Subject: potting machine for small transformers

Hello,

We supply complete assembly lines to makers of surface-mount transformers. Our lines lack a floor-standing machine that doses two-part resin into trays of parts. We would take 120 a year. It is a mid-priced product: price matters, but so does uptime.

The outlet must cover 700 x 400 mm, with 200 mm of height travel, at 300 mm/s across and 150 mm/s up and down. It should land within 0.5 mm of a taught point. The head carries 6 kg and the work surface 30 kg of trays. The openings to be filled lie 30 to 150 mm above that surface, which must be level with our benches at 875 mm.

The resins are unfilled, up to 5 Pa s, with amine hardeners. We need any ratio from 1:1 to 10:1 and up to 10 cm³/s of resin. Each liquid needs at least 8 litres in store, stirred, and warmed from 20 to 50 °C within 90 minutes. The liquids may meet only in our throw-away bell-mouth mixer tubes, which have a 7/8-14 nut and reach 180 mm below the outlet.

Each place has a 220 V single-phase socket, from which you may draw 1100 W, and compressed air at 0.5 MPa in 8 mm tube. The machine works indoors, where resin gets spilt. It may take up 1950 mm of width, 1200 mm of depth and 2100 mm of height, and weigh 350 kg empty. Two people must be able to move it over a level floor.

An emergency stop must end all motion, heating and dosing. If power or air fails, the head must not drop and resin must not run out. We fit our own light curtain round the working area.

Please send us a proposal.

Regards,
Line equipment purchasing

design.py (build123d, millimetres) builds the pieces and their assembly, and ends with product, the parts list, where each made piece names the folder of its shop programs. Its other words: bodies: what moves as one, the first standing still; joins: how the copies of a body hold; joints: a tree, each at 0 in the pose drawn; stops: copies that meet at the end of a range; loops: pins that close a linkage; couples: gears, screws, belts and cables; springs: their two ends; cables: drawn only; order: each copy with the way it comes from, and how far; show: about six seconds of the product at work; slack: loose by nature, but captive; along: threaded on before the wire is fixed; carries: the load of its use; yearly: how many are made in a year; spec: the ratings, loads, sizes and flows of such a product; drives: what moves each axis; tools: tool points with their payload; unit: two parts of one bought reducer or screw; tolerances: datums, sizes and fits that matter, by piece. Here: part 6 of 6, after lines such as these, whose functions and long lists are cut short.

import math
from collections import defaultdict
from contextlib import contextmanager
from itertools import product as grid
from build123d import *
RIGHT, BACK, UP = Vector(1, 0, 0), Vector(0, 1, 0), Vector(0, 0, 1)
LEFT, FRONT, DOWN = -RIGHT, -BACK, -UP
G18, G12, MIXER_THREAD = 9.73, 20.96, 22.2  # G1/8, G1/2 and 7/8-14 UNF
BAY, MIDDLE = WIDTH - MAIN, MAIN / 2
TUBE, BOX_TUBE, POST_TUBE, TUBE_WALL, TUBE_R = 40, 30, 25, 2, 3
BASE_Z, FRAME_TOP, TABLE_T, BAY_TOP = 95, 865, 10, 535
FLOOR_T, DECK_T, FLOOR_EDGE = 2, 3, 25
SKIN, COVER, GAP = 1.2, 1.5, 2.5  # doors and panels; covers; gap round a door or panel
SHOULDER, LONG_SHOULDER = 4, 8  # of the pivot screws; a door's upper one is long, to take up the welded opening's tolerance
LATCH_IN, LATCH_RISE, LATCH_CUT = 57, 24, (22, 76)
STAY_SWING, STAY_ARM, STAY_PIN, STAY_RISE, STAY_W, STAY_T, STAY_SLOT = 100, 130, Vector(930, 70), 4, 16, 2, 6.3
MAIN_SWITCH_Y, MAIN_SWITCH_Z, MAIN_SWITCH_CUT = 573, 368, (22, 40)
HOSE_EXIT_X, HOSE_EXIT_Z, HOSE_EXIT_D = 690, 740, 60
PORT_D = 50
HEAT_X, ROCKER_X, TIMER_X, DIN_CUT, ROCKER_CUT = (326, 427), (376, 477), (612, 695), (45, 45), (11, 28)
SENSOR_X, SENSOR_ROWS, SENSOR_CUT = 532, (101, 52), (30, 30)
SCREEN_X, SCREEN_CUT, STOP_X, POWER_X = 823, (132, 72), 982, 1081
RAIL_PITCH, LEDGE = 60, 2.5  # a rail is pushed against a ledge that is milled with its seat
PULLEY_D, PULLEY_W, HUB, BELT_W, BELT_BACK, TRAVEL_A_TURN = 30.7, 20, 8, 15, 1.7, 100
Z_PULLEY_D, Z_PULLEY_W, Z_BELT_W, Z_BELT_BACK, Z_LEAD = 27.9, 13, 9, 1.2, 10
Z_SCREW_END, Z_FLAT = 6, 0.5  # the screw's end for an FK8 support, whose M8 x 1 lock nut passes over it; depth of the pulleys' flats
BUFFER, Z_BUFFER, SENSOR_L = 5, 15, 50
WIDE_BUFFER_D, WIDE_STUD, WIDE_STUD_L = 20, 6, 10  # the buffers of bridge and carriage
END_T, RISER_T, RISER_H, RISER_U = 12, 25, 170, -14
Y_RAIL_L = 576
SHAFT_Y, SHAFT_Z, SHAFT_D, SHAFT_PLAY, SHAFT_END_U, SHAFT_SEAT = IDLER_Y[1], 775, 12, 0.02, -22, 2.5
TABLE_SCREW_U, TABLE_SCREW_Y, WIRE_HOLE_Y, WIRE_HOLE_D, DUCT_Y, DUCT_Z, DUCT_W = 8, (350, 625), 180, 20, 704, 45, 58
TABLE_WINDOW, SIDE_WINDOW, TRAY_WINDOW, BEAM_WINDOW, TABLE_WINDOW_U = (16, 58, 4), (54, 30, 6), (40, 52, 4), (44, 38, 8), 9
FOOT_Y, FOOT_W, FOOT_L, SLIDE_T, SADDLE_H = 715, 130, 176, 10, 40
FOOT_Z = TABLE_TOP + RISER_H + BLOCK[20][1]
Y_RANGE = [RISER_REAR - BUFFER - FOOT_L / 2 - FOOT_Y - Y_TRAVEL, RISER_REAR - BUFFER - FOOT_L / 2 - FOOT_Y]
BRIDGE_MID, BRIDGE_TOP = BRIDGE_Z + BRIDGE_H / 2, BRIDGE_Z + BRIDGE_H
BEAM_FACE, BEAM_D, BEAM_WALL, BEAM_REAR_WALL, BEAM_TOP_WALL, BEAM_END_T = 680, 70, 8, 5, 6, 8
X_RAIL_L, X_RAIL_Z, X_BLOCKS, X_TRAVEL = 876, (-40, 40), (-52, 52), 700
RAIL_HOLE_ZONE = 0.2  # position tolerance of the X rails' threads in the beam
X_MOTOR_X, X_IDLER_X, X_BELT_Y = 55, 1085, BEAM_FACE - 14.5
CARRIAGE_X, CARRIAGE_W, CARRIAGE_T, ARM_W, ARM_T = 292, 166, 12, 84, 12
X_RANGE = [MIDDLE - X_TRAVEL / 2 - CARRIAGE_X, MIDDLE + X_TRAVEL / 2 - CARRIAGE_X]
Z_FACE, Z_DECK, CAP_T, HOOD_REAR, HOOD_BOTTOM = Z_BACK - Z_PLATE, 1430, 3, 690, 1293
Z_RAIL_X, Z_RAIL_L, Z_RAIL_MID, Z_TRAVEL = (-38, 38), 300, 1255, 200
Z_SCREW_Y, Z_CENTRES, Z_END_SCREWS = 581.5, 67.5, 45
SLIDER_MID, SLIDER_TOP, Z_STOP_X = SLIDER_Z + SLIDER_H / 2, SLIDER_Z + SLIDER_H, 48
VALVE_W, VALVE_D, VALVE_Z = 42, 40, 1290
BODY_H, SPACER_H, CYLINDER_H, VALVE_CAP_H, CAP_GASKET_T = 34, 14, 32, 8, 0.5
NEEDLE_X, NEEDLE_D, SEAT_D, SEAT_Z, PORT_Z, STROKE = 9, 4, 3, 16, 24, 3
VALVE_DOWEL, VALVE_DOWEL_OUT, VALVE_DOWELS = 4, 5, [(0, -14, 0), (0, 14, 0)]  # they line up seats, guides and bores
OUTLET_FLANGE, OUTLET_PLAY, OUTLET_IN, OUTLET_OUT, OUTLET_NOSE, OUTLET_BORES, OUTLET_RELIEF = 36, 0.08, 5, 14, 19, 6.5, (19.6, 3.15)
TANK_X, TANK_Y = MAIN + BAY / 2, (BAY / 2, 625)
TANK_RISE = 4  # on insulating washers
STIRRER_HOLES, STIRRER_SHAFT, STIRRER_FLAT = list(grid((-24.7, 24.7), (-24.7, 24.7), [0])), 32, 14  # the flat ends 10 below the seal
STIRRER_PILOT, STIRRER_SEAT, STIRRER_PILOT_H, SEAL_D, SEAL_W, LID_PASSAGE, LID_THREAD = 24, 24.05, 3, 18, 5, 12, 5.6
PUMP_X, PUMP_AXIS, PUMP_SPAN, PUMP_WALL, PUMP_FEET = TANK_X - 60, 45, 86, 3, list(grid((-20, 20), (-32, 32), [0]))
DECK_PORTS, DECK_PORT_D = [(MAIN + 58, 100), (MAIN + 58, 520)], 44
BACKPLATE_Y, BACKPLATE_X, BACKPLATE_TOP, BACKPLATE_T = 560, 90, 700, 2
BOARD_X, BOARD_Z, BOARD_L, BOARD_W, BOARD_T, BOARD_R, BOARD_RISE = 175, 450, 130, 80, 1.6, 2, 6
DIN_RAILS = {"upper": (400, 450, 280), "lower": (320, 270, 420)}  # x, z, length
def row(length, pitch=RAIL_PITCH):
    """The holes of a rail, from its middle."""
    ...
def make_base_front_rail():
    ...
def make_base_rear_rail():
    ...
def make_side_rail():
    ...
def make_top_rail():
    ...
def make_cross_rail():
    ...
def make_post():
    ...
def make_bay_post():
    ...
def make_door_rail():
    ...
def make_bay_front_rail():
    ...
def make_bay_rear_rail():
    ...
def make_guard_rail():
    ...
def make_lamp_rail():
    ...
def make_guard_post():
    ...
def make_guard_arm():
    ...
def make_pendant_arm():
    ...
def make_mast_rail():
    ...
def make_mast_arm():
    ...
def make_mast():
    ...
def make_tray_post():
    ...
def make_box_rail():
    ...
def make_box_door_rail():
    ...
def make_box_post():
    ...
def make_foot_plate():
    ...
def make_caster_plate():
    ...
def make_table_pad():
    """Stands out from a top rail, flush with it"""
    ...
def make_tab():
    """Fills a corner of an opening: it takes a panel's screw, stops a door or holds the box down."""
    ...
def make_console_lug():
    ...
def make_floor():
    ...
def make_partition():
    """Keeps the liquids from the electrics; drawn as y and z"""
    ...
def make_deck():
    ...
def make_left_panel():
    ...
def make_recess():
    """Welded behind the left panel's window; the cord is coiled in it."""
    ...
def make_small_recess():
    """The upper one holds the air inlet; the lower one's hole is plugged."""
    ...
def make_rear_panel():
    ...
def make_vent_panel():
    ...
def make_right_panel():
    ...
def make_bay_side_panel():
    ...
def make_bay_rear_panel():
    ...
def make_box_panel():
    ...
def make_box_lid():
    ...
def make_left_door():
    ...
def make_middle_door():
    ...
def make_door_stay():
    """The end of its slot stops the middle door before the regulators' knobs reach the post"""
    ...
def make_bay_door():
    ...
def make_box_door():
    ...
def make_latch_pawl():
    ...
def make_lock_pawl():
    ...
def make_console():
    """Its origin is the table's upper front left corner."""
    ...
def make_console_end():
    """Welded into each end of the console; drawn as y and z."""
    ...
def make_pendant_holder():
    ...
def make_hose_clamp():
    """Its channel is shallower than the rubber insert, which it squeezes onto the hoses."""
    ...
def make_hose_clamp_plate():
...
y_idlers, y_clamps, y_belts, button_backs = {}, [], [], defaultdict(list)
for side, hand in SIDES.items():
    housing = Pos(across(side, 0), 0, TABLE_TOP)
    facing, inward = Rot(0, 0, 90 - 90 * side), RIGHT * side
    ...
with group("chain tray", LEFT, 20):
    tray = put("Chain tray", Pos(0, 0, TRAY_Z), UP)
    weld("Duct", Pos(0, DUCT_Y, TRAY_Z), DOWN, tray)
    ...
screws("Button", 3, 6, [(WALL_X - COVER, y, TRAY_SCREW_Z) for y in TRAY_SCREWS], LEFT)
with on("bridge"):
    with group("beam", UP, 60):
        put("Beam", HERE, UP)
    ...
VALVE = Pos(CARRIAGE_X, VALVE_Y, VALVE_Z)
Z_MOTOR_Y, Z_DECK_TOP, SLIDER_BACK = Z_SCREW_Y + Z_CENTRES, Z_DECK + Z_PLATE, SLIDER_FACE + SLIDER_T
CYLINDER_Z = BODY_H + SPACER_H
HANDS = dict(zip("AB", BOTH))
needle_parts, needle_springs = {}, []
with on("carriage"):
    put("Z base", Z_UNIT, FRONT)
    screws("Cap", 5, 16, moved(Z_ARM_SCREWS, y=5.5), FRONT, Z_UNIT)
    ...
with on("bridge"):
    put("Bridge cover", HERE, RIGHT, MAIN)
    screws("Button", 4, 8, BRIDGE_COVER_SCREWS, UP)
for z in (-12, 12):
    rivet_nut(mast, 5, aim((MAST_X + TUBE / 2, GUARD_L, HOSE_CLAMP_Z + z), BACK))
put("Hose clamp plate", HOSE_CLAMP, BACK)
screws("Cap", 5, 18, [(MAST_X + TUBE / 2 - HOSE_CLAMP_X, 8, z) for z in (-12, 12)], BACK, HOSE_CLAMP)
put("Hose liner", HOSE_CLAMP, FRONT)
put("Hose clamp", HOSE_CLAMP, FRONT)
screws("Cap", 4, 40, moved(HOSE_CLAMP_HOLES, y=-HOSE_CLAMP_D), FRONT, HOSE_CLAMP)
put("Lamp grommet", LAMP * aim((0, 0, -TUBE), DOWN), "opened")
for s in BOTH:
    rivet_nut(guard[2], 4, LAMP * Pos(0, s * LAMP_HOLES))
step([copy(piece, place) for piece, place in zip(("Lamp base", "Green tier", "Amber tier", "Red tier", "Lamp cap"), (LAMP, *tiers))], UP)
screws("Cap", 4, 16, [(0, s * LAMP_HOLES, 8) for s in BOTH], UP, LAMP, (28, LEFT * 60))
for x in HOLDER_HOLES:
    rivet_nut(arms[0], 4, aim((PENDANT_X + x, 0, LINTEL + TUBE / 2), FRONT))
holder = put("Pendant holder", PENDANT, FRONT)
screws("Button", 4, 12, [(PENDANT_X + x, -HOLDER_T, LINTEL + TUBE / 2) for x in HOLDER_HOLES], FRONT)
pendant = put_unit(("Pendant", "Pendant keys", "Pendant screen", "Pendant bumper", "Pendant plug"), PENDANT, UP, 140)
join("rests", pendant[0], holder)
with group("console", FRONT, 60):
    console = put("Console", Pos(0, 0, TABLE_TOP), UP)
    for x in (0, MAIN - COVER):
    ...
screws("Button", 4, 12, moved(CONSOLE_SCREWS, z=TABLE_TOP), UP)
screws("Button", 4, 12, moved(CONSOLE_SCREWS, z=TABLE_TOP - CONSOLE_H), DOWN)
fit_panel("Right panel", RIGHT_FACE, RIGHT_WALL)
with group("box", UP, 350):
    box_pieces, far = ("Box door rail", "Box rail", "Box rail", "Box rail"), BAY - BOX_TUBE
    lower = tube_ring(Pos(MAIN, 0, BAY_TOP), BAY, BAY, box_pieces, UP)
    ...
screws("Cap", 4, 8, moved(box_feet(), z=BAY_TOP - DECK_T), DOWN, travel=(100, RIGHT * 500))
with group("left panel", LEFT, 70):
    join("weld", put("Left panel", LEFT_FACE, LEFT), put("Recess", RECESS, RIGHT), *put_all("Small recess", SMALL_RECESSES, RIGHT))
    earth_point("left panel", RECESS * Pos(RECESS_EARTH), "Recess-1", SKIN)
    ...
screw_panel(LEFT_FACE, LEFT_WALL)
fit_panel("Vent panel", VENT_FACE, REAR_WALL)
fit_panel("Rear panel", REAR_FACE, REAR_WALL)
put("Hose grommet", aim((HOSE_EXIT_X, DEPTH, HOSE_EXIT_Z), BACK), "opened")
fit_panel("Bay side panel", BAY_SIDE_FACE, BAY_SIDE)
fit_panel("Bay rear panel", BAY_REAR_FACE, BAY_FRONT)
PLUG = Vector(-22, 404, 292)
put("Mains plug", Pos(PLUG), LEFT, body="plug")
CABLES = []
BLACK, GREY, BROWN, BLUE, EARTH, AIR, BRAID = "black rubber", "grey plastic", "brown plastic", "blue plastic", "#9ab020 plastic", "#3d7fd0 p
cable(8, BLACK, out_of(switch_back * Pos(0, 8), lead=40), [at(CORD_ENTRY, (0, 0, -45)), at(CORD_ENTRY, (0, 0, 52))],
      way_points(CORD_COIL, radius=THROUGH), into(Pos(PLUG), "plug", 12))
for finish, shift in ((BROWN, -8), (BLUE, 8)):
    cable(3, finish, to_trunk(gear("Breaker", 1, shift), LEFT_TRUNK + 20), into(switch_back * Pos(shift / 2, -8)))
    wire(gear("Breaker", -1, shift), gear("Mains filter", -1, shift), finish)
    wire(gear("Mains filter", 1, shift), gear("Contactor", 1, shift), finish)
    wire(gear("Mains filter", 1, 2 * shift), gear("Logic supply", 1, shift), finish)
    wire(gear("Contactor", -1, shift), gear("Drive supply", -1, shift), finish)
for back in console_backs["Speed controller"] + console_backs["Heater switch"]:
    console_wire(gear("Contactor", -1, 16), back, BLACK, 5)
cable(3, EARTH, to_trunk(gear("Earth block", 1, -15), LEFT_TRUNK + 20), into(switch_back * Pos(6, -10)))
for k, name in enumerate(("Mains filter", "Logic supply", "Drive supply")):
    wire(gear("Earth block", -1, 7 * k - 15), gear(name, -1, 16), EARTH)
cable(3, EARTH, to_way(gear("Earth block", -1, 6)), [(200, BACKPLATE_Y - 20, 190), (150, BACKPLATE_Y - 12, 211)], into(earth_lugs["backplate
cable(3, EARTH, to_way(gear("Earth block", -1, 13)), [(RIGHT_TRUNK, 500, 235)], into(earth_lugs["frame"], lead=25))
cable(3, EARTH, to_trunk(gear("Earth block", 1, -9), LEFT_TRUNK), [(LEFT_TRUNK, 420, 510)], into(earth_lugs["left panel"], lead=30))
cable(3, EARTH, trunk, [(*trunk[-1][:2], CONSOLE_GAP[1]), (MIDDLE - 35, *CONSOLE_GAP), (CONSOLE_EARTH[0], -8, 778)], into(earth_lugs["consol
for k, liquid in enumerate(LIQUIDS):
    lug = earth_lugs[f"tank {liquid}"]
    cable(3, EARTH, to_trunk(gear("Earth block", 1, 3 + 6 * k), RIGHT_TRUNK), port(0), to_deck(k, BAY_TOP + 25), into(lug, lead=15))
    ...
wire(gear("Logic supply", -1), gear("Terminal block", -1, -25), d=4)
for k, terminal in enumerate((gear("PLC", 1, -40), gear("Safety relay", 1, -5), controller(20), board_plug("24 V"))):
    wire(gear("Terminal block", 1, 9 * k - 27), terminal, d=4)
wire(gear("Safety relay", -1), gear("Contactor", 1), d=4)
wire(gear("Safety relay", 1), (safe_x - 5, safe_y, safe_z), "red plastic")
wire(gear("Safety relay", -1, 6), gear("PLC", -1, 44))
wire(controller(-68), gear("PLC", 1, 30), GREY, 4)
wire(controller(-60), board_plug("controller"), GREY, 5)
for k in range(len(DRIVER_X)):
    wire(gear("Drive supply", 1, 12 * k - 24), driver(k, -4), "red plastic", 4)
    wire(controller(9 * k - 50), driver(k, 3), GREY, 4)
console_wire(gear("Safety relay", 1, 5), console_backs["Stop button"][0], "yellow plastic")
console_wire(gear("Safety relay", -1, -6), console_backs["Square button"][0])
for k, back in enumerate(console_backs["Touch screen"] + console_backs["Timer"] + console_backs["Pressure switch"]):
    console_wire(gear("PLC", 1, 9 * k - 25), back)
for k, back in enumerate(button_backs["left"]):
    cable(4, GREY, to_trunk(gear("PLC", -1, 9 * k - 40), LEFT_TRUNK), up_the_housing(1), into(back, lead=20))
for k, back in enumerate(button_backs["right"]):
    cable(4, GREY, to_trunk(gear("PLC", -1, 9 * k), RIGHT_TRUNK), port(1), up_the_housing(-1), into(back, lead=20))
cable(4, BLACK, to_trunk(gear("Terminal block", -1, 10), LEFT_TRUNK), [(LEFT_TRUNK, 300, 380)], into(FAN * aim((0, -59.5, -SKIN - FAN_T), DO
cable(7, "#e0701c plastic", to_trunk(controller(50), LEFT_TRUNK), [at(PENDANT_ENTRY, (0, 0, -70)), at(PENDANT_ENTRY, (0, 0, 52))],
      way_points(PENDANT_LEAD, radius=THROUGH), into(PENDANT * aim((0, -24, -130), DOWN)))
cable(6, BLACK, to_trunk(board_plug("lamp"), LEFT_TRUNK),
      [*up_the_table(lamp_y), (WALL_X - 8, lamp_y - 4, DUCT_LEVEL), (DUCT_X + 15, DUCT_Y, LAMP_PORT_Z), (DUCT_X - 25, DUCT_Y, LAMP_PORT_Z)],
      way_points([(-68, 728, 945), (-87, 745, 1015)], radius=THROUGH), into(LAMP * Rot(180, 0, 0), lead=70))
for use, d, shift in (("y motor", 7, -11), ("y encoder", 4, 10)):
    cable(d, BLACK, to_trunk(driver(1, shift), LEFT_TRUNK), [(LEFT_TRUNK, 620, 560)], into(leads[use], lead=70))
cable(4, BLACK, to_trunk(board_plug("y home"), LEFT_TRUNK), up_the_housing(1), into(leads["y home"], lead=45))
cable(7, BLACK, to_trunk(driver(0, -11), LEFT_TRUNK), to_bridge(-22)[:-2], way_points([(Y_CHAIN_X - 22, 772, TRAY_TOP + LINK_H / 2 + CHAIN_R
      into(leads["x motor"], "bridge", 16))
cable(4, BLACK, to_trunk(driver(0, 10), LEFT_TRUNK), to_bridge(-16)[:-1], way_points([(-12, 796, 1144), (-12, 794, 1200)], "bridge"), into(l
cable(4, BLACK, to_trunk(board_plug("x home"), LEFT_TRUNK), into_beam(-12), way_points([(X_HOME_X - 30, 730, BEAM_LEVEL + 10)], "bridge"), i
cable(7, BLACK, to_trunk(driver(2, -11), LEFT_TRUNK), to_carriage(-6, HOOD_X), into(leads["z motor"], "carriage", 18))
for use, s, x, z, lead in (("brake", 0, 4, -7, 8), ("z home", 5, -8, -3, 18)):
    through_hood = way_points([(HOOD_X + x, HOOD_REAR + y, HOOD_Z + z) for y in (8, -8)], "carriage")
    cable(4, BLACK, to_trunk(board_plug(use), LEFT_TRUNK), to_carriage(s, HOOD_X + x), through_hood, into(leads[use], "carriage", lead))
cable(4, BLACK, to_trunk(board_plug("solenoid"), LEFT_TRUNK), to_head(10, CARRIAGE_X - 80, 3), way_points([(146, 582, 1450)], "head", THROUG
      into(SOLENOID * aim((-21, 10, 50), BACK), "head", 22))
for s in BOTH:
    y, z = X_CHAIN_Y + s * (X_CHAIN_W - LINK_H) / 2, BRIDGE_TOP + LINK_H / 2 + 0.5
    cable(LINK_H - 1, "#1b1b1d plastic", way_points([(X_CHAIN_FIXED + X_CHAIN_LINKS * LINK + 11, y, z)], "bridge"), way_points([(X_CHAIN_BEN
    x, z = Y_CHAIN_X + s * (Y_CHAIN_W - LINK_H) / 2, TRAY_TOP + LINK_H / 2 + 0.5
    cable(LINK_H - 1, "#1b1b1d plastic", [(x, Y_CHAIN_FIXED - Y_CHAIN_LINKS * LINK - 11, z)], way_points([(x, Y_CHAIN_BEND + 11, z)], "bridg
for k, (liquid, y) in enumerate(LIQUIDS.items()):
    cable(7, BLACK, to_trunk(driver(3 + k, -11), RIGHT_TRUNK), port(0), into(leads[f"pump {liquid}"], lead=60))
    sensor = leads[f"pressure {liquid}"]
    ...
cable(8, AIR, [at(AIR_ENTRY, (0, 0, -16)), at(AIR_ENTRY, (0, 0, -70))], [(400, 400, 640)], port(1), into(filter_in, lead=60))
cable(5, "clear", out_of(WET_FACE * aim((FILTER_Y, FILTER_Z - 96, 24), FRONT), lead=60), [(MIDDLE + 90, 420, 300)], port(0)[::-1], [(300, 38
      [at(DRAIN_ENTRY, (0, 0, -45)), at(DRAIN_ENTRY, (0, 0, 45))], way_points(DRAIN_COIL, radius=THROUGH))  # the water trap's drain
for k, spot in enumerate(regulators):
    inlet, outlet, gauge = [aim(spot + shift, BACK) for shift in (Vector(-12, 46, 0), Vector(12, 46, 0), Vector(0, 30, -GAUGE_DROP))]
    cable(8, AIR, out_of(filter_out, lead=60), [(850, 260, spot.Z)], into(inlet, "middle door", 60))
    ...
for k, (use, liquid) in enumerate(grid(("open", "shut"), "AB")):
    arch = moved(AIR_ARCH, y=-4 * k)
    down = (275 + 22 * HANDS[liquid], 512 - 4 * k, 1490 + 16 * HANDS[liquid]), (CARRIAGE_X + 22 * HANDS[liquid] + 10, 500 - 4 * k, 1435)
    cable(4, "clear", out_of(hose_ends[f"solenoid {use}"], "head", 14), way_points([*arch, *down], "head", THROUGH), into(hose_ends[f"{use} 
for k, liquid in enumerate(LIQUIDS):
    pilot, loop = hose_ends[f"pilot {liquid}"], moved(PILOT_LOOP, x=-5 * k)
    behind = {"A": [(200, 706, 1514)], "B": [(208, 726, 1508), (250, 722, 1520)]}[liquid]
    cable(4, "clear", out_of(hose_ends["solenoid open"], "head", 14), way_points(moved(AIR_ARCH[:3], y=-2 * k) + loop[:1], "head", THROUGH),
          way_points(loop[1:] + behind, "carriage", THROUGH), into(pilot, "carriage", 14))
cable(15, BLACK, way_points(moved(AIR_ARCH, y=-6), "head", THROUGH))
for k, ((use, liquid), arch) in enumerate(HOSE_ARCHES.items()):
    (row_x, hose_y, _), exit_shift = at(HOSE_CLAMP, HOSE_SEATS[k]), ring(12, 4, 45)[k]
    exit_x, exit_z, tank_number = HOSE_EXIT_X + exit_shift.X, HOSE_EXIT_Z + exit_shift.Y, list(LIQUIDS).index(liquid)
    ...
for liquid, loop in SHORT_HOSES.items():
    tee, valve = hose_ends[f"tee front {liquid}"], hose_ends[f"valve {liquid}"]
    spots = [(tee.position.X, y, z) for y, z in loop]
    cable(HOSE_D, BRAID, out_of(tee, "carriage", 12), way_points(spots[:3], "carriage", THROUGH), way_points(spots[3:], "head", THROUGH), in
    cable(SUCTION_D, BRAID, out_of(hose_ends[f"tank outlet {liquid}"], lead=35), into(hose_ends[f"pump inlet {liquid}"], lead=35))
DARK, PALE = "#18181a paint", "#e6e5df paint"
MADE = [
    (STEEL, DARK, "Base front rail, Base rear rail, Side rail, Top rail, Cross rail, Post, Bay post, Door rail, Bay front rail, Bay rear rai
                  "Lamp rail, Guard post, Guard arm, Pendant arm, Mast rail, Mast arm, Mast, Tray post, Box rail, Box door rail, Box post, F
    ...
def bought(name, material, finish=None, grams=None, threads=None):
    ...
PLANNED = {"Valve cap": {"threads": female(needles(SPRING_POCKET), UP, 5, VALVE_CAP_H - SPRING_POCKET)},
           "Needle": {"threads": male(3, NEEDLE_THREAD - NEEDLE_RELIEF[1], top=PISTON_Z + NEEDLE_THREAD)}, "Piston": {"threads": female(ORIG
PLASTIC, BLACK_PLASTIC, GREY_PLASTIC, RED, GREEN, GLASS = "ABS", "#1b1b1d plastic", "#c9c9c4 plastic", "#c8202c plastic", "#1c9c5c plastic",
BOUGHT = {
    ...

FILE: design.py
    **{piece: bought(f"{name}, with DIN rail clip", PLASTIC if "plastic" in finish else finish.split()[-1], finish, grams) for piece, name, finish, grams in (
        ("PLC", "programmable controller 24 V 8 W, 16 inputs", GREY_PLASTIC, 380), ("Safety relay", "safety relay 24 V, two channels", "#e8c018 plastic", 200),
        ("Heater relay", "solid-state relay 220 V 10 A", BLACK_PLASTIC, 170), ("Terminal block", "terminal block, 12 ways, 24 V", GREY_PLASTIC, 160),
        ("Breaker", "residual-current circuit breaker with overcurrent fuse function 220 V 6 A 30 mA", "white plastic", 200), ("Mains filter", "mains filter 250 V 6 A", "zinc steel", 300),
        ("Contactor", "contactor 9 A, coil 24 V", GREY_PLASTIC, 350), ("Logic supply", "power supply 220 V to 24 V 5 A", "aluminium", 600),
        ("Drive supply", "power supply 220 V to 48 V 10 A", "aluminium", 1500), ("Earth block", "earth terminal block, 16 ways", EARTH, 120))},
    "Stepper driver": bought("stepper driver 48 V, 6 A peak, with encoder input and alarm output", "aluminium", DARK, 300),
    "Motion controller": bought("five-axis motion controller 24 V 5 W", "steel", DARK, 550)}
BOUGHT.update({f"{piece} terminals": bought(BOUGHT[piece]["bought"], "PA6", BLACK_PLASTIC) for piece in METAL_CASED})

BELT_RATIO = 360 / TRAVEL_A_TURN


def hinge(name, carrier, spot, axis, moves=None, **words):
    return {"name": name, "type": "hinge", "on": carrier, "moves": moves or name, "at": xyz(spot), "axis": xyz(axis), **words}


def slider(name, carrier, moves, spot, axis, travel):
    return {"name": name, "type": "slide", "on": carrier, "moves": moves, "at": xyz(spot), "axis": xyz(axis), "range": travel}


def drive(joint, by, rated, peak, speed, **words):
    return {"joint": joint, "by": by, "rated": rated, "peak": peak, "speed": speed, **words}


DOOR_SWING = {"left": 135, "middle": STAY_SWING, "bay": 135, "box": 135}
DOSE = {"pump A": 360, "pump B": 120}  # 3 to 1: 3 and 1 cm3
SUCK_BACK = {pump: 0.95 * turn for pump, turn in DOSE.items()}  # both pumps turn back a little before the needles shut
OPEN, SHUT = {"needle A": STROKE, "needle B": STROKE}, {"needle A": 0, "needle B": 0}


# ---------------------------------------------------------------- the assembly

def placed(piece, shape):
    return [place * shape for place in PLACES[piece]]


if __name__ == "__main__":
    assembly = Compound(children=[
        *placed("Base front rail", make_base_front_rail()),  # Base front rail
        *placed("Side rail", make_side_rail()),  # Side rail
        *placed("Base rear rail", make_base_rear_rail()),  # Base rear rail
        *placed("Cross rail", make_cross_rail()),  # Cross rail
        *placed("Foot plate", make_foot_plate()),  # Foot plate
        *placed("Weld nut", make_nut(16, 24, 13)),  # Weld nut
        *placed("Caster plate", make_caster_plate()),  # Caster plate
        *placed("Floor", make_floor()),  # Floor
        *placed("Clinch nut M5", make_clinch_nut(5)),  # Clinch nut M5
        *placed("Post", make_post()),  # Post
        *placed("Bay post", make_bay_post()),  # Bay post
        *placed("Partition", make_partition()),  # Partition
        *placed("Clinch nut M4", make_clinch_nut(4)),  # Clinch nut M4
        *placed("Door rail", make_door_rail()),  # Door rail
        *placed("Bay front rail", make_bay_front_rail()),  # Bay front rail
        *placed("Bay rear rail", make_bay_rear_rail()),  # Bay rear rail
        *placed("Deck", make_deck()),  # Deck
        *placed("Top rail", make_top_rail()),  # Top rail
        *placed("Table pad", make_table_pad()),  # Table pad
        *placed("Console lug", make_console_lug()),  # Console lug
        *placed("Pendant arm", make_pendant_arm()),  # Pendant arm
        *placed("Guard arm", make_guard_arm()),  # Guard arm
        *placed("Guard rail", make_guard_rail()),  # Guard rail
        *placed("Guard post", make_guard_post()),  # Guard post
        *placed("Lamp rail", make_lamp_rail()),  # Lamp rail
        *placed("Mast rail", make_mast_rail()),  # Mast rail
        *placed("Mast arm", make_mast_arm()),  # Mast arm
        *placed("Mast", make_mast()),  # Mast
        *placed("Tray post", make_tray_post()),  # Tray post
        *placed("Tab", make_tab()),  # Tab
        *placed("Earth stud", make_earth_stud()),  # Earth stud
        *placed("Earth lock washer", make_washer(4.3, 8, 0.8)),  # Earth lock washer
        *placed("Earth lug", make_earth_lug()),  # Earth lug
        *placed("Nut M4", make_nut(4, 7, 3.2)),  # Nut M4
        *placed("Deck grommet", make_grommet(DECK_PORT_D, DECK_T)),  # Deck grommet
        *placed("Mast cap", make_mast_cap()),  # Mast cap
        *placed("Caster fork", make_caster_fork()),  # Caster fork
        *placed("Caster wheel", make_caster_wheel()),  # Caster wheel
        *placed("Foot", make_foot()),  # Foot
        *placed("Nut M16", make_nut(16, 24, 14.8)),  # Nut M16
        *placed("Rivet nut M5", make_rivet_nut(5)),  # Rivet nut M5
        *placed("Door washer", make_washer(6.2, 12, GAP)),  # Door washer
        *placed("Left door", make_left_door()),  # Left door
        *placed("Latch case", make_latch_case()),  # Latch case
        *placed("Latch handle", make_latch_handle()),  # Latch handle
        *placed("Latch clip", make_clip(*LATCH_CUT, SKIN)),  # Latch clip
        *placed("Shoulder screw", make_shoulder_screw(9.5)),  # Shoulder screw
        *placed("Long shoulder screw", make_shoulder_screw(9.5, LONG_SHOULDER)),  # Long shoulder screw
        *placed("Latch pawl", make_latch_pawl()),  # Latch pawl
        *placed("Washer M4", make_washer(4.3, 9, 0.8)),  # Washer M4
        *placed("Middle door", make_middle_door()),  # Middle door
        *placed("Valve regulator", make_regulator()),  # Valve regulator
        *placed("Valve regulator knob", make_regulator_knob()),  # Valve regulator knob
        *placed("Regulator nut", make_nut(30, 35, 7)),  # Regulator nut
        *placed("Valve gauge", make_gauge()),  # Valve gauge
        *placed("Valve gauge dial", make_gauge_dial()),  # Valve gauge dial
        *placed("Gauge clip", make_gauge_clip()),  # Gauge clip
        *placed("Tank regulator", make_regulator()),  # Tank regulator
        *placed("Tank regulator knob", make_regulator_knob()),  # Tank regulator knob
        *placed("Tank gauge", make_gauge()),  # Tank gauge
        *placed("Tank gauge dial", make_gauge_dial()),  # Tank gauge dial
        *placed("Bay door", make_bay_door()),  # Bay door
        *placed("Stay washer", make_washer(5.3, 15, STAY_RISE)),  # Stay washer
        *placed("Washer M6", make_washer(6.4, 12, 1.6)),  # Washer M6
        *placed("Door stay", make_door_stay()),  # Door stay
        *placed("Short shoulder screw", make_shoulder_screw(4)),  # Short shoulder screw
        *placed("Backplate", make_backplate()),  # Backplate
        *placed("Standoff", make_washer(3, 4.2, BOARD_RISE + BACKPLATE_T)),  # Standoff
        *placed("Interface board", make_interface_board()),  # Interface board
        *placed("Stepper driver", make_driver()),  # Stepper driver
        *placed("Motion controller", make_controller()),  # Motion controller
        *placed("Upper DIN rail", make_din_rail(DIN_RAILS["upper"][2])),  # Upper DIN rail
        *placed("Lower DIN rail", make_din_rail(DIN_RAILS["lower"][2])),  # Lower DIN rail
        *placed("PLC", make_din_gear("PLC")),  # PLC
        *placed("Safety relay", make_din_gear("Safety relay")),  # Safety relay
        *placed("Heater relay", make_din_gear("Heater relay")),  # Heater relay
        *placed("Terminal block", make_din_gear("Terminal block")),  # Terminal block
        *placed("Breaker", make_din_gear("Breaker")),  # Breaker
        *placed("Mains filter terminals", make_terminal_strip("Mains filter")),  # Mains filter terminals
        *placed("Mains filter", make_din_gear("Mains filter")),  # Mains filter
        *placed("Contactor", make_din_gear("Contactor")),  # Contactor
        *placed("Logic supply terminals", make_terminal_strip("Logic supply")),  # Logic supply terminals
        *placed("Logic supply", make_din_gear("Logic supply")),  # Logic supply
        *placed("Drive supply terminals", make_terminal_strip("Drive supply")),  # Drive supply terminals
        *placed("Drive supply", make_din_gear("Drive supply")),  # Drive supply
        *placed("Earth block", make_din_gear("Earth block")),  # Earth block
        *placed("Partition grommet", make_grommet(PORT_D, FLOOR_T)),  # Partition grommet
        *placed("Air filter", make_air_filter()),  # Air filter
        *placed("Pump bracket", make_pump_bracket()),  # Pump bracket
        *placed("Pump motor", make_pump_motor()),  # Pump motor
        *placed("Pump motor shaft", make_motor_shaft(12, PUMP_SHAFT, PUMP_SHAFT - 3)),  # Pump motor shaft
        *placed("Coupling", make_coupling()),  # Coupling
        *placed("Gear pump", make_pump()),  # Gear pump
        *placed("Gear pump shaft", make_motor_shaft(12, PUMP_SHAFT, PUMP_SHAFT - 3)),  # Gear pump shaft
        *placed("Hose end", make_hose_end()),  # Hose end
        *placed("Suction hose end", make_suction_hose_end()),  # Suction hose end
        *placed("Pressure sensor", make_pressure_sensor()),  # Pressure sensor
        *placed("Straight plug M8", make_lead_plug(8, False)),  # Straight plug M8
        *placed("Straight plug M12", make_lead_plug(12, False)),  # Straight plug M12
        *placed("Angled plug M8", make_lead_plug(8, True)),  # Angled plug M8
        *placed("Angled plug M12", make_lead_plug(12, True)),  # Angled plug M12
        *placed("Tank washer", make_washer(5.3, 15, TANK_RISE)),  # Tank washer
        *placed("Tank bottom", make_tank_bottom()),  # Tank bottom
        *placed("Tank socket", make_tank_socket()),  # Tank socket
        *placed("Tank shell", make_tank_shell()),  # Tank shell
        *placed("Tank ring", make_tank_ring()),  # Tank ring
        *placed("Tank heater", make_heater()),  # Tank heater
        *placed("Tank gasket", make_tank_gasket()),  # Tank gasket
        *placed("Tank lid", make_tank_lid()),  # Tank lid
        *placed("Shaft seal", make_washer(8, SEAL_D, SEAL_W)),  # Shaft seal
        *placed("Stirrer motor", make_stirrer_motor()),  # Stirrer motor
        *placed("Stirrer motor shaft", make_motor_shaft(8, STIRRER_SHAFT, STIRRER_FLAT)),  # Stirrer motor shaft
        *placed("Paddle shaft", make_paddle_shaft()),  # Paddle shaft
        *placed("Paddle blade", make_paddle_blade()),  # Paddle blade
        *placed("Level switch", make_level_switch()),  # Level switch
        *placed("Fill neck", make_fill_neck()),  # Fill neck
        *placed("Fill gasket", make_fill_gasket()),  # Fill gasket
        *placed("Fill cap", make_fill_cap()),  # Fill cap
        *placed("Fill clamp", make_fill_clamp(1)),  # Fill clamp
        *placed("Fill clamp jaw", make_fill_clamp(-1)),  # Fill clamp jaw
        *placed("Vent valve", make_vent_valve()),  # Vent valve

        *placed("Air check valve", make_back_pressure_valve()),  # Air check valve
        *placed("Safety valve", make_safety_valve()),  # Safety valve
        *placed("Back-pressure valve", make_back_pressure_valve()),  # Back-pressure valve
        *placed("Hose elbow", make_hose_elbow()),  # Hose elbow
        *placed("Large air elbow", make_air_elbow(G18)),  # Large air elbow
        *placed("Ball valve", make_ball_valve()),  # Ball valve
        *placed("Ball valve lever", make_valve_lever()),  # Ball valve lever
        *placed("Table", make_table()),  # Table
        *placed("Dowel", make_dowel(6, 20)),  # Dowel
        *placed("Riser", make_riser()),  # Riser
        *placed("Table grommet", make_grommet(WIRE_HOLE_D, TABLE_T)),  # Table grommet
        *placed("Kerb", make_kerb()),  # Kerb
        *placed("Table edge guard", make_edge_guard(*TABLE_WINDOW, TABLE_T)),  # Table edge guard
        *placed("Right shaft", make_right_shaft()),  # Right shaft
        *placed("Pulley 12", make_pulley(12)),  # Pulley 12
        *placed("Shaft hanger", make_shaft_hanger()),  # Shaft hanger
        *placed("Flange bearing", make_flange_bearing()),  # Flange bearing
        *placed("Bearing collar", make_bearing_collar()),  # Bearing collar
        *placed("Clamp coupling", make_clamp_coupling()),  # Clamp coupling
        *placed("Y motor", make_y_motor()),  # Y motor
        *placed("Y motor shaft", make_y_motor_shaft()),  # Y motor shaft
        *placed("Motor hanger", make_motor_hanger()),  # Motor hanger
        *placed("Left shaft", make_left_shaft()),  # Left shaft
        *placed("Y rail", make_rail(20, Y_RAIL_L)),  # Y rail
        *placed("Guide block 20", make_guide_block(20)),  # Guide block 20
        *placed("Front end plate", make_front_end_plate()),  # Front end plate
        *placed("Wide buffer", make_buffer(BUFFER, WIDE_BUFFER_D, WIDE_STUD, WIDE_STUD_L)),  # Wide buffer
        *placed("Rear end plate", make_rear_end_plate()),  # Rear end plate
        *placed("Tension nut", make_tension_nut()),  # Tension nut
        *placed("Y idler spacer", make_y_idler_spacer()),  # Y idler spacer
        *placed("Idler sleeve", make_idler_sleeve()),  # Idler sleeve
        *placed("Idler", make_idler()),  # Idler
        *placed("Slide plate", make_slide_plate()),  # Slide plate
        *placed("Y belt clamp", make_y_belt_clamp()),  # Y belt clamp
        *placed("Belt jaw", make_belt_jaw()),  # Belt jaw
        *placed("Washer M5", make_washer(5.3, 10, 1)),  # Washer M5
        *placed("Y belt", make_y_belt()),  # Y belt
        *placed("Switch block", make_switch_block()),  # Switch block
        *placed("End plate grommet", make_grommet(Y_HOME_PORT_D, END_T)),  # End plate grommet
        *placed("Home switch", make_home_switch()),  # Home switch
        *placed("Nut M8x1", make_nut(8, 13, 4)),  # Nut M8x1
        *placed("Spacer 22", make_hex_spacer(22)),  # Spacer 22
        *placed("Spacer 50", make_hex_spacer(50)),  # Spacer 50
        *placed("Top cover", make_top_cover()),  # Top cover
        *placed("Clinch nut M3", make_clinch_nut(3)),  # Clinch nut M3
        *placed("Left button panel", make_left_button_panel()),  # Left button panel
        *placed("Blanking plug", make_blank()),  # Blanking plug
        *placed("Panel nut 16", make_nut(16, 19, 4)),  # Panel nut 16
        *placed("Square button", make_square_button()),  # Square button
        *placed("Red square cap", make_square_cap()),  # Red square cap
        *placed("Green square cap", make_square_cap()),  # Green square cap
        *placed("Chain side cover", make_chain_side_cover()),  # Chain side cover
        *placed("Side edge guard", make_edge_guard(*SIDE_WINDOW, COVER)),  # Side edge guard
        *placed("Side cover", make_side_cover()),  # Side cover
        *placed("Right button panel", make_right_button_panel()),  # Right button panel
        *placed("Round button", make_round_button()),  # Round button
        *placed("Green round cap", make_round_cap()),  # Green round cap
        *placed("Panel nut 22", make_nut(22, 26, 4)),  # Panel nut 22
        *placed("Red round cap", make_round_cap()),  # Red round cap
        *placed("Chain tray", make_chain_tray()),  # Chain tray
        *placed("Duct", make_duct()),  # Duct
        *placed("Chain hood", make_chain_hood()),  # Chain hood
        *placed("Tray edge guard", make_edge_guard(*TRAY_WINDOW, COVER)),  # Tray edge guard
        *placed("Duct grommet", make_grommet(10, COVER)),  # Duct grommet
        *placed("Y chain lower run", make_y_chain_lower_run()),  # Y chain lower run
        *placed("Nut M3", make_nut(3, 5.5, 2.4)),  # Nut M3
        *placed("Beam", make_beam()),  # Beam
        *placed("Saddle", make_saddle()),  # Saddle
        *placed("X rail", make_rail(15, X_RAIL_L)),  # X rail
        *placed("Guide block 15", make_guide_block(15)),  # Guide block 15
        *placed("X motor", make_x_motor()),  # X motor
        *placed("X motor shaft", make_x_motor_shaft()),  # X motor shaft
        *placed("Pulley 8", make_pulley(8)),  # Pulley 8
        *placed("X bearing mount", make_x_bearing_mount()),  # X bearing mount
        *placed("Beam hatch plug", make_blind_grommet(X_HOME_HATCH, BEAM_REAR_WALL)),  # Beam hatch plug
        *placed("Beam edge guard", make_edge_guard(*BEAM_WINDOW, BEAM_TOP_WALL)),  # Beam edge guard
        *placed("X idler spacer", make_x_idler_spacer()),  # X idler spacer
        *placed("X stop", make_x_stop()),  # X stop
        *placed("Beam end", make_beam_end()),  # Beam end
        *placed("Carriage plate", make_carriage_plate()),  # Carriage plate
        *placed("Carriage arm", make_carriage_arm()),  # Carriage arm
        *placed("X belt clamp", make_x_belt_clamp()),  # X belt clamp
        *placed("X belt", make_x_belt()),  # X belt
        *placed("Motor box plate", make_motor_box_plate()),  # Motor box plate
        *placed("Y chain upper run", make_y_chain_upper_run()),  # Y chain upper run
        *placed("Motor box", make_motor_box()),  # Motor box
        *placed("X chain lower run", make_x_chain_lower_run()),  # X chain lower run
        *placed("Z base", make_z_base()),  # Z base
        *placed("Z rail", make_rail(15, Z_RAIL_L)),  # Z rail
        *placed("Z bottom plate", make_z_bottom_plate()),  # Z bottom plate
        *placed("Bearing outer ring", make_washer(13, 22, 7)),  # Bearing outer ring
        *placed("Bearing inner ring", make_washer(8, 12.5, 7)),  # Bearing inner ring
        *placed("Long buffer", make_buffer(Z_BUFFER)),  # Long buffer
        *placed("Buffer", make_buffer(BUFFER)),  # Buffer
        *placed("Z slider", make_z_slider()),  # Z slider
        *placed("Nut bracket", make_nut_bracket()),  # Nut bracket
        *placed("Ball screw", make_ball_screw()),  # Ball screw
        *placed("Ball nut", make_ball_nut()),  # Ball nut
        *placed("Z top plate", make_z_top_plate()),  # Z top plate
        *placed("Z motor mount", make_z_motor_mount()),  # Z motor mount
        *placed("Spacer 32", make_hex_spacer(32)),  # Spacer 32
        *placed("Z motor", make_z_motor()),  # Z motor
        *placed("Z motor shaft", make_motor_shaft(8, Z_MOTOR_SHAFT, 15)),  # Z motor shaft
        *placed("Thick washer", make_washer(4.3, 12, 1.6)),  # Thick washer
        *placed("Screw support", make_screw_support()),  # Screw support
        *placed("Support nut", make_support_nut()),  # Support nut
        *placed("Z screw pulley", make_z_pulley(Z_SCREW_END)),  # Z screw pulley
        *placed("Z pulley", make_z_pulley(8)),  # Z pulley
        *placed("Z belt", make_z_belt()),  # Z belt
        *placed("Spacer 40", make_hex_spacer(40)),  # Spacer 40
        *placed("Z cover", make_z_cover()),  # Z cover
        *placed("Cheek", make_cheek()),  # Cheek
        *placed("Solenoid bracket", make_solenoid_bracket()),  # Solenoid bracket
        *placed("Solenoid valve", make_solenoid_valve()),  # Solenoid valve
        *placed("Solenoid coil", make_solenoid_coil()),  # Solenoid coil
        *placed("Coil plug", make_coil_plug()),  # Coil plug
        *placed("Silencer", make_silencer()),  # Silencer
        *placed("Valve body", make_valve_body()),  # Valve body
        *placed("Outlet", make_outlet()),  # Outlet
        *placed("Outlet O-ring", make_o_ring(7)),  # Outlet O-ring
        *placed("Valve dowel", make_dowel(VALVE_DOWEL, SPACER_H + 2 * VALVE_DOWEL_OUT)),  # Valve dowel
        *placed("Needle O-ring", make_o_ring(4)),  # Needle O-ring
        *placed("Valve spacer", make_valve_spacer()),  # Valve spacer
        *placed("Valve cylinder", make_valve_cylinder()),  # Valve cylinder
        *placed("Needle", make_needle()),  # Needle
        *placed("Piston", make_piston()),  # Piston
        *placed("Piston O-ring", make_o_ring(11)),  # Piston O-ring
        *placed("Needle spring", make_needle_spring()),  # Needle spring
        *placed("Cap gasket", make_cap_gasket()),  # Cap gasket
        *placed("Valve cap", make_valve_cap()),  # Valve cap
        *placed("Seal nut", make_nut(5, 8, 4)),  # Seal nut
        *placed("Small air elbow", make_air_elbow(5)),  # Small air elbow
        *placed("Head plate", make_head_plate()),  # Head plate
        *placed("Z hood", make_z_hood()),  # Z hood
        *placed("Cable clip", make_cable_clip()),  # Cable clip
        *placed("Hood grommet", make_grommet(30, COVER)),  # Hood grommet
        *placed("Chain shelf", make_chain_shelf()),  # Chain shelf
        *placed("X chain upper run", make_x_chain_upper_run()),  # X chain upper run
        *placed("Z cap", make_z_cap()),  # Z cap
        *placed("Tee block", make_tee_block()),  # Tee block
        *placed("Return valve", make_return_valve()),  # Return valve
        *placed("Bridge cover", make_bridge_cover()),  # Bridge cover
        *placed("Hose clamp plate", make_hose_clamp_plate()),  # Hose clamp plate
        *placed("Hose liner", make_hose_liner()),  # Hose liner
        *placed("Hose clamp", make_hose_clamp()),  # Hose clamp
        *placed("Lamp grommet", make_grommet(10, TUBE_WALL)),  # Lamp grommet
        *placed("Rivet nut M4", make_rivet_nut(4)),  # Rivet nut M4
        *placed("Lamp base", make_lamp_base()),  # Lamp base
        *placed("Green tier", make_lamp_tier()),  # Green tier
        *placed("Amber tier", make_lamp_tier()),  # Amber tier
        *placed("Red tier", make_lamp_tier()),  # Red tier
        *placed("Lamp cap", make_lamp_cap()),  # Lamp cap
        *placed("Pendant holder", make_pendant_holder()),  # Pendant holder
        *placed("Pendant", make_pendant()),  # Pendant
        *placed("Pendant keys", make_pendant_keys()),  # Pendant keys
        *placed("Pendant screen", make_pendant_screen()),  # Pendant screen
        *placed("Pendant bumper", make_pendant_bumper()),  # Pendant bumper
        *placed("Pendant plug", make_pendant_plug()),  # Pendant plug
        *placed("Console", make_console()),  # Console
        *placed("Console end", make_console_end()),  # Console end
        *placed("Speed controller", make_speed_controller()),  # Speed controller
        *placed("Speed knob", make_speed_knob()),  # Speed knob
        *placed("Temperature controller", make_instrument()),  # Temperature controller
        *placed("Temperature display", make_window(42, 29, 8, 6)),  # Temperature display
        *placed("Instrument clip", make_clip(*DIN_CUT, COVER)),  # Instrument clip
        *placed("Timer", make_instrument()),  # Timer
        *placed("Timer display", make_window(34, 20, 8, 7)),  # Timer display
        *placed("Heater switch", make_switch_case(ROCKER_CUT)),  # Heater switch
        *placed("Heater rocker", make_rocker(ROCKER_CUT)),  # Heater rocker
        *placed("Rocker clip", make_clip(*ROCKER_CUT, COVER)),  # Rocker clip
        *placed("Pressure switch", make_pressure_switch()),  # Pressure switch
        *placed("Pressure display", make_window(26, 18, 7, 4)),  # Pressure display
        *placed("Pressure switch clip", make_clip(*SENSOR_CUT, COVER)),  # Pressure switch clip
        *placed("Touch screen", make_touch_screen()),  # Touch screen
        *placed("Touch glass", make_window(110, 64, 4.4)),  # Touch glass
        *placed("Screen clip", make_clip(*SCREEN_CUT, COVER)),  # Screen clip
        *placed("Stop shroud", make_shroud()),  # Stop shroud
        *placed("Stop button", make_round_button()),  # Stop button
        *placed("Stop mushroom", make_mushroom()),  # Stop mushroom
        *placed("Right panel", make_right_panel()),  # Right panel
        *placed("Box door rail", make_box_door_rail()),  # Box door rail
        *placed("Box rail", make_box_rail()),  # Box rail
        *placed("Box post", make_box_post()),  # Box post
        *placed("Box door", make_box_door()),  # Box door
        *placed("Lock case", make_lock_case()),  # Lock case
        *placed("Lock plug", make_lock_plug()),  # Lock plug
        *placed("Panel nut 19", make_nut(19, 22, 4)),  # Panel nut 19
        *placed("Lock pawl", make_lock_pawl()),  # Lock pawl
        *placed("Box panel", make_box_panel()),  # Box panel
        *placed("Box lid", make_box_lid()),  # Box lid
        *placed("Left panel", make_left_panel()),  # Left panel
        *placed("Recess", make_recess()),  # Recess
        *placed("Small recess", make_small_recess()),  # Small recess
        *placed("Gland", make_gland()),  # Gland
        *placed("Gland nut", make_nut(16, 20, 5)),  # Gland nut
        *placed("Air inlet", make_air_inlet()),  # Air inlet
        *placed("Main switch", make_switch_case(MAIN_SWITCH_CUT)),  # Main switch
        *placed("Main rocker", make_rocker(MAIN_SWITCH_CUT)),  # Main rocker
        *placed("Main switch clip", make_clip(*MAIN_SWITCH_CUT, COVER)),  # Main switch clip
        *placed("Fan", make_fan()),  # Fan
        *placed("Impeller", make_impeller()),  # Impeller
        *placed("Fan guard", make_fan_guard()),  # Fan guard
        *placed("Vent panel", make_vent_panel()),  # Vent panel
        *placed("Rear panel", make_rear_panel()),  # Rear panel
        *placed("Hose grommet", make_grommet(HOSE_EXIT_D, SKIN)),  # Hose grommet
        *placed("Bay side panel", make_bay_side_panel()),  # Bay side panel
        *placed("Bay rear panel", make_bay_rear_panel()),  # Bay rear panel
        *placed("Mains plug", make_plug()),  # Mains plug
        *placed("Button screw M3x6", make_button_screw(3, 6)),  # Button screw M3x6
        *placed("Button screw M3x8", make_button_screw(3, 8)),  # Button screw M3x8
        *placed("Button screw M3x10", make_button_screw(3, 10)),  # Button screw M3x10
        *placed("Button screw M4x6", make_button_screw(4, 6)),  # Button screw M4x6
        *placed("Button screw M4x8", make_button_screw(4, 8)),  # Button screw M4x8
        *placed("Button screw M4x12", make_button_screw(4, 12)),  # Button screw M4x12
        *placed("Cap screw M3x12", make_cap_screw(3, 12)),  # Cap screw M3x12
        *placed("Cap screw M3x16", make_cap_screw(3, 16)),  # Cap screw M3x16
        *placed("Cap screw M3x25", make_cap_screw(3, 25)),  # Cap screw M3x25
        *placed("Cap screw M3x40", make_cap_screw(3, 40)),  # Cap screw M3x40
        *placed("Cap screw M4x6", make_cap_screw(4, 6)),  # Cap screw M4x6
        *placed("Cap screw M4x8", make_cap_screw(4, 8)),  # Cap screw M4x8
        *placed("Cap screw M4x10", make_cap_screw(4, 10)),  # Cap screw M4x10
        *placed("Cap screw M4x12", make_cap_screw(4, 12)),  # Cap screw M4x12
        *placed("Cap screw M4x14", make_cap_screw(4, 14)),  # Cap screw M4x14
        *placed("Cap screw M4x16", make_cap_screw(4, 16)),  # Cap screw M4x16
        *placed("Cap screw M4x18", make_cap_screw(4, 18)),  # Cap screw M4x18
        *placed("Cap screw M4x20", make_cap_screw(4, 20)),  # Cap screw M4x20
        *placed("Cap screw M4x22", make_cap_screw(4, 22)),  # Cap screw M4x22
        *placed("Cap screw M4x40", make_cap_screw(4, 40)),  # Cap screw M4x40
        *placed("Cap screw M4x45", make_cap_screw(4, 45)),  # Cap screw M4x45
        *placed("Cap screw M4x50", make_cap_screw(4, 50)),  # Cap screw M4x50
        *placed("Cap screw M4x65", make_cap_screw(4, 65)),  # Cap screw M4x65
        *placed("Cap screw M5x10", make_cap_screw(5, 10)),  # Cap screw M5x10
        *placed("Cap screw M5x12", make_cap_screw(5, 12)),  # Cap screw M5x12
        *placed("Cap screw M5x16", make_cap_screw(5, 16)),  # Cap screw M5x16
        *placed("Cap screw M5x18", make_cap_screw(5, 18)),  # Cap screw M5x18
        *placed("Cap screw M5x20", make_cap_screw(5, 20)),  # Cap screw M5x20
        *placed("Cap screw M5x25", make_cap_screw(5, 25)),  # Cap screw M5x25
        *placed("Cap screw M5x40", make_cap_screw(5, 40)),  # Cap screw M5x40
        *placed("Cap screw M5x45", make_cap_screw(5, 45)),  # Cap screw M5x45
        *placed("Cap screw M5x50", make_cap_screw(5, 50)),  # Cap screw M5x50
        *placed("Cap screw M6x12", make_cap_screw(6, 12)),  # Cap screw M6x12
        *placed("Cap screw M6x16", make_cap_screw(6, 16)),  # Cap screw M6x16
        *placed("Cap screw M6x20", make_cap_screw(6, 20)),  # Cap screw M6x20
        *placed("Cap screw M6x22", make_cap_screw(6, 22)),  # Cap screw M6x22
        *placed("Cap screw M6x25", make_cap_screw(6, 25)),  # Cap screw M6x25
        *placed("Cap screw M8x18", make_cap_screw(8, 18)),  # Cap screw M8x18
        *placed("Cap screw M8x25", make_cap_screw(8, 25)),  # Cap screw M8x25
        *placed("Cap screw M8x45", make_cap_screw(8, 45)),  # Cap screw M8x45
        *placed("Cap screw M8x60", make_cap_screw(8, 60)),  # Cap screw M8x60
        *placed("Cap screw M8x75", make_cap_screw(8, 75)),  # Cap screw M8x75
        *placed("Countersunk screw M6x22", make_countersunk_screw()),  # Countersunk screw M6x22
        *placed("Set screw M4x6", make_set_screw(4, 6)),  # Set screw M4x6
        *placed("Set screw M4x8", make_set_screw(4, 8)),  # Set screw M4x8
    ])

product = {
    "name": "Floor-standing two-part potting machine",
    "yearly": 120,
    "pieces": {**{piece: {"folder": piece.lower().replace(" ", "_"), "material": material, "finish": finish, **PLANNED.get(piece, {})}
                  for material, finish, pieces in MADE for piece in pieces.split(", ")}, **BOUGHT},
    "bodies": dict(BODIES),
    "joins": JOINS,

    "joints": [
        slider("y", "frame", "bridge", (across(1, RISER_U), FOOT_Y, FOOT_Z - 20), BACK, Y_RANGE),
        slider("x", "bridge", "carriage", (CARRIAGE_X, BEAM_FACE - 10, BRIDGE_MID), RIGHT, X_RANGE),
        slider("z", "carriage", "head", (CARRIAGE_X, Z_SCREW_Y, SLIDER_MID), UP, [-Z_TRAVEL, 0]),
        hinge("y shaft", "frame", (MIDDLE, SHAFT_Y, SHAFT_Z), RIGHT),
        *[hinge(name, "frame", spot, RIGHT) for name, (_, spot, _) in y_idlers.items()],
        hinge("x rotor", "bridge", (X_MOTOR_X, X_BELT_Y, BRIDGE_MID), BACK),
        hinge("x idler", "bridge", (X_IDLER_X, X_BELT_Y, BRIDGE_MID), BACK),
        hinge("z screw", "carriage", (CARRIAGE_X, Z_SCREW_Y, Z_DECK), UP),
        hinge("z rotor", "carriage", (CARRIAGE_X, Z_MOTOR_Y, Z_DECK), UP),
        *[slider(f"needle {liquid}", "head", f"needle {liquid}", at(VALVE, (s * NEEDLE_X, 0, CYLINDER_Z)), UP, [0, STROKE]) for liquid, s in HANDS.items()],
        *[hinge(f"pump {liquid}", "frame", (PUMP_X, y, PUMP_Z), RIGHT) for liquid, y in LIQUIDS.items()],
        *[hinge(f"stirrer {liquid}", "frame", (TANK_X, y, TANK_LID_Z), UP) for liquid, y in LIQUIDS.items()],
        *[hinge(f"{name} door", "frame", spot, UP * DOORS[name][2], range=[0, DOOR_SWING[name]], after={f"{name} latch": 90}) for name, spot in hinges.items()],
        *[hinge(f"{name} latch", f"{name} door", spot, FRONT * DOORS[name][2], range=[0, 90], holds_by=parts) for name, (spot, parts) in latches.items()],
        hinge("stay", "middle door", STAY.position, UP),
        {"name": "plug", "type": "ball", "on": "frame", "moves": "plug", "at": xyz(PLUG), "axis": xyz(UP), "slack": True}],  # it hangs on its cord
    "loops": [{"between": ["stay", "frame"], "type": "slot", "at": xyz(STAY_PIN + UP * STAY.position.Z), "axis": xyz(UP), "along": xyz(along(STAY, RIGHT))}],
    "springs": needle_springs,
    "stops": [
        {"joint": "middle door", "at": STAY_SWING, "between": [stay, stay_pin]},
        {"joint": "y", "at": Y_RANGE[0], "between": ["Slide plate-1", "Wide buffer-1"]}, {"joint": "y", "at": Y_RANGE[1], "between": ["Slide plate-1", "Wide buffer-2"]},
        *[{"joint": "x", "at": end, "between": ["Carriage plate-1", buffer]} for end, buffer in zip(X_RANGE, x_buffers)],
        *[{"joint": "z", "at": end, "between": ["Z slider-1", buffer]} for end, buffer in zip((-Z_TRAVEL, 0), z_buffers)],
        *[{"joint": f"needle {liquid}", "at": 0, "between": [parts[0], "Valve body-1"]} for liquid, parts in needle_parts.items()],
        *[{"joint": f"needle {liquid}", "at": STROKE, "between": [parts[1], screw]} for (liquid, parts), screw in zip(needle_parts.items(), stroke_screws)]],
    "couples": [
        {"follows": "y shaft", "drive": "y", "ratio": -BELT_RATIO, "between": [y_pulleys[1], y_clamps[0]], "belt": y_belts[0]},
        *[{"follows": name, "drive": "y shaft", "between": [wheel, y_pulleys[side]], "belt": y_belts[side < 0]} for name, (wheel, _, side) in y_idlers.items()],
        {"follows": "x rotor", "drive": "x", "ratio": BELT_RATIO, "between": [x_pulley, x_clamp], "belt": "X belt-1"},
        {"follows": "x idler", "drive": "x rotor", "between": [x_idler, x_pulley], "belt": "X belt-1"},
        {"follows": "z screw", "drive": "z", "ratio": -360 / Z_LEAD, "between": [ball_screw, ball_nut], "unit": True},
        {"follows": "z rotor", "drive": "z screw", "between": z_pulleys[::-1], "belt": "Z belt-1"}],
    "drives": [
        drive("y", y_motor, 185, 375, 300), drive("x", x_motor, 90, 135, 300), drive("z", z_motor, 400, 700, 150, brake=True),
        *[drive(f"needle {liquid}", ["Valve cylinder-1", parts[1]], 70, 98, 100) for liquid, parts in needle_parts.items()],  # 0.5 and 0.7 MPa
        *[drive(f"pump {liquid}", parts, 4, 10, 1200) for liquid, parts in pumps.items()],
        *[drive(f"stirrer {liquid}", parts, 0.8, 1, 360) for liquid, parts in stirrers.items()]],
    "tools": [{"on": "Outlet-1", "at": xyz(at(VALVE, (0, 0, -OUTLET_OUT))), "payload_kg": 6}],
    "carries": [{"on": ["Table-1"], "newtons": 300}],
    "tolerances": {"Beam": {  # the X rails' holes are drilled in the clamping that mills their seats
        "general": "ISO 2768-mK", "datums": [[MIDDLE + RAIL_PITCH / 2, BEAM_FACE, BRIDGE_MID + X_RAIL_Z[0]], [MIDDLE, BEAM_FACE - LEDGE / 2, X_LEDGE_Z]],
        "features": [{"at": [MIDDLE + x, BEAM_FACE + BEAM_WALL / 2, BRIDGE_MID + z], "position": RAIL_HOLE_ZONE} for x in row(X_RAIL_L) for z in X_RAIL_Z]}},
    # 220 V, 6 A: plug, main switch, breaker, filter; from the filter to the 24 V supply, and through the contactor to the 48 V supply,
    #   the speed controllers (1 and 2 feed the stirrers, 3 is for a dynamic mixer) and the heater switches, controllers and relays.
    #   The two heaters take 500 W for the hour of warming up, and about 170 W while the machine works.
    # 48 V, 10 A: drivers 1 to 5 (6 A peak), each with a four-core cable to its motor: X, Y, Z, pump A, pump B. Drivers 1 and 2 read their
    #   motors' encoders, and stop the controller at a following error. Motors, brake, coil and sensors have keyed plugs.
    # 24 V, 5 A: terminal block to PLC, safety relay, motion controller, fan and interface board. The board switches the Z brake, the
    #   valve's solenoid and the lamp's three tiers, and reads the three home switches; the PLC reads buttons, timers, level and pressure.
    #   Each pump's outlet has a sensor for its pressure switch on the console, which stops the dose at 30 bar, or if the pressure fails to rise.
    # The stop button opens the safety relay. Its contactor cuts drives, stirrers and heaters, and its second contact the 24 V that the
    #   board gives to brake and solenoid: the brake falls in and the valve shuts, while lamp and controls stay on.
    # Earth: backplate, frame, left panel, console, both tanks, their lids and stirrer motors, filter and supplies each have a wire to the earth block.
    # Air: 0.5 MPa lifts the needles and shuts both return valves, so that all that is pumped leaves the outlet; without it, springs shut
    #   the needles and the returns open. The pumps stand between shots, and circulate the warm liquids in pauses. Each tank gets
    #   0.03 MPa through its own check valve and vent valve.
    # Resin of 5 Pa s at 10 cm3/s loses 0.3 bar from tank to pump and 28 bar from there to the outlet; at 2 cm3/s, a fifth of that.
    "cables": CABLES,
    "order": ORDER,
    "show": [
        {"move": {"y": -220, "x": 40, "stirrer A": 360, "stirrer B": 360}, "seconds": 1},
        {"move": {"z": -190}, "seconds": 1.3},
        {"move": OPEN, "seconds": 0.1},
        {"move": {"x": 360, **DOSE, "stirrer A": 900, "stirrer B": 900}, "seconds": 1.6, "steady": True},
        {"move": SUCK_BACK, "seconds": 0.1},
        {"move": SHUT, "seconds": 0.1},
        {"move": {"z": 0}, "seconds": 1.3},
        {"move": {"x": 0, "y": 0}, "seconds": 1.3}],
    "spec": {
        "grams": 300000,
        "volts": 220, "watts": 1100,
        "hot": {"Tank heater-1": 50, "Tank heater-2": 50},
        "flows": [{"of": "potting resin", "bar": 30, "in": xyz(at(VALVE, (s * (VALVE_W / 2 - 7.5), 0, PORT_Z))), "out": xyz(at(VALVE, (s * OUTLET_BORES, 0, 1 - OUTLET_OUT))),
                   "open": {f"needle {liquid}": STROKE}, "shut": {f"needle {liquid}": 0}} for liquid, s in HANDS.items()],
        "mates": [["Tank socket-1", "G1/2"], ["Valve body-1", "G1/8"]]},
}
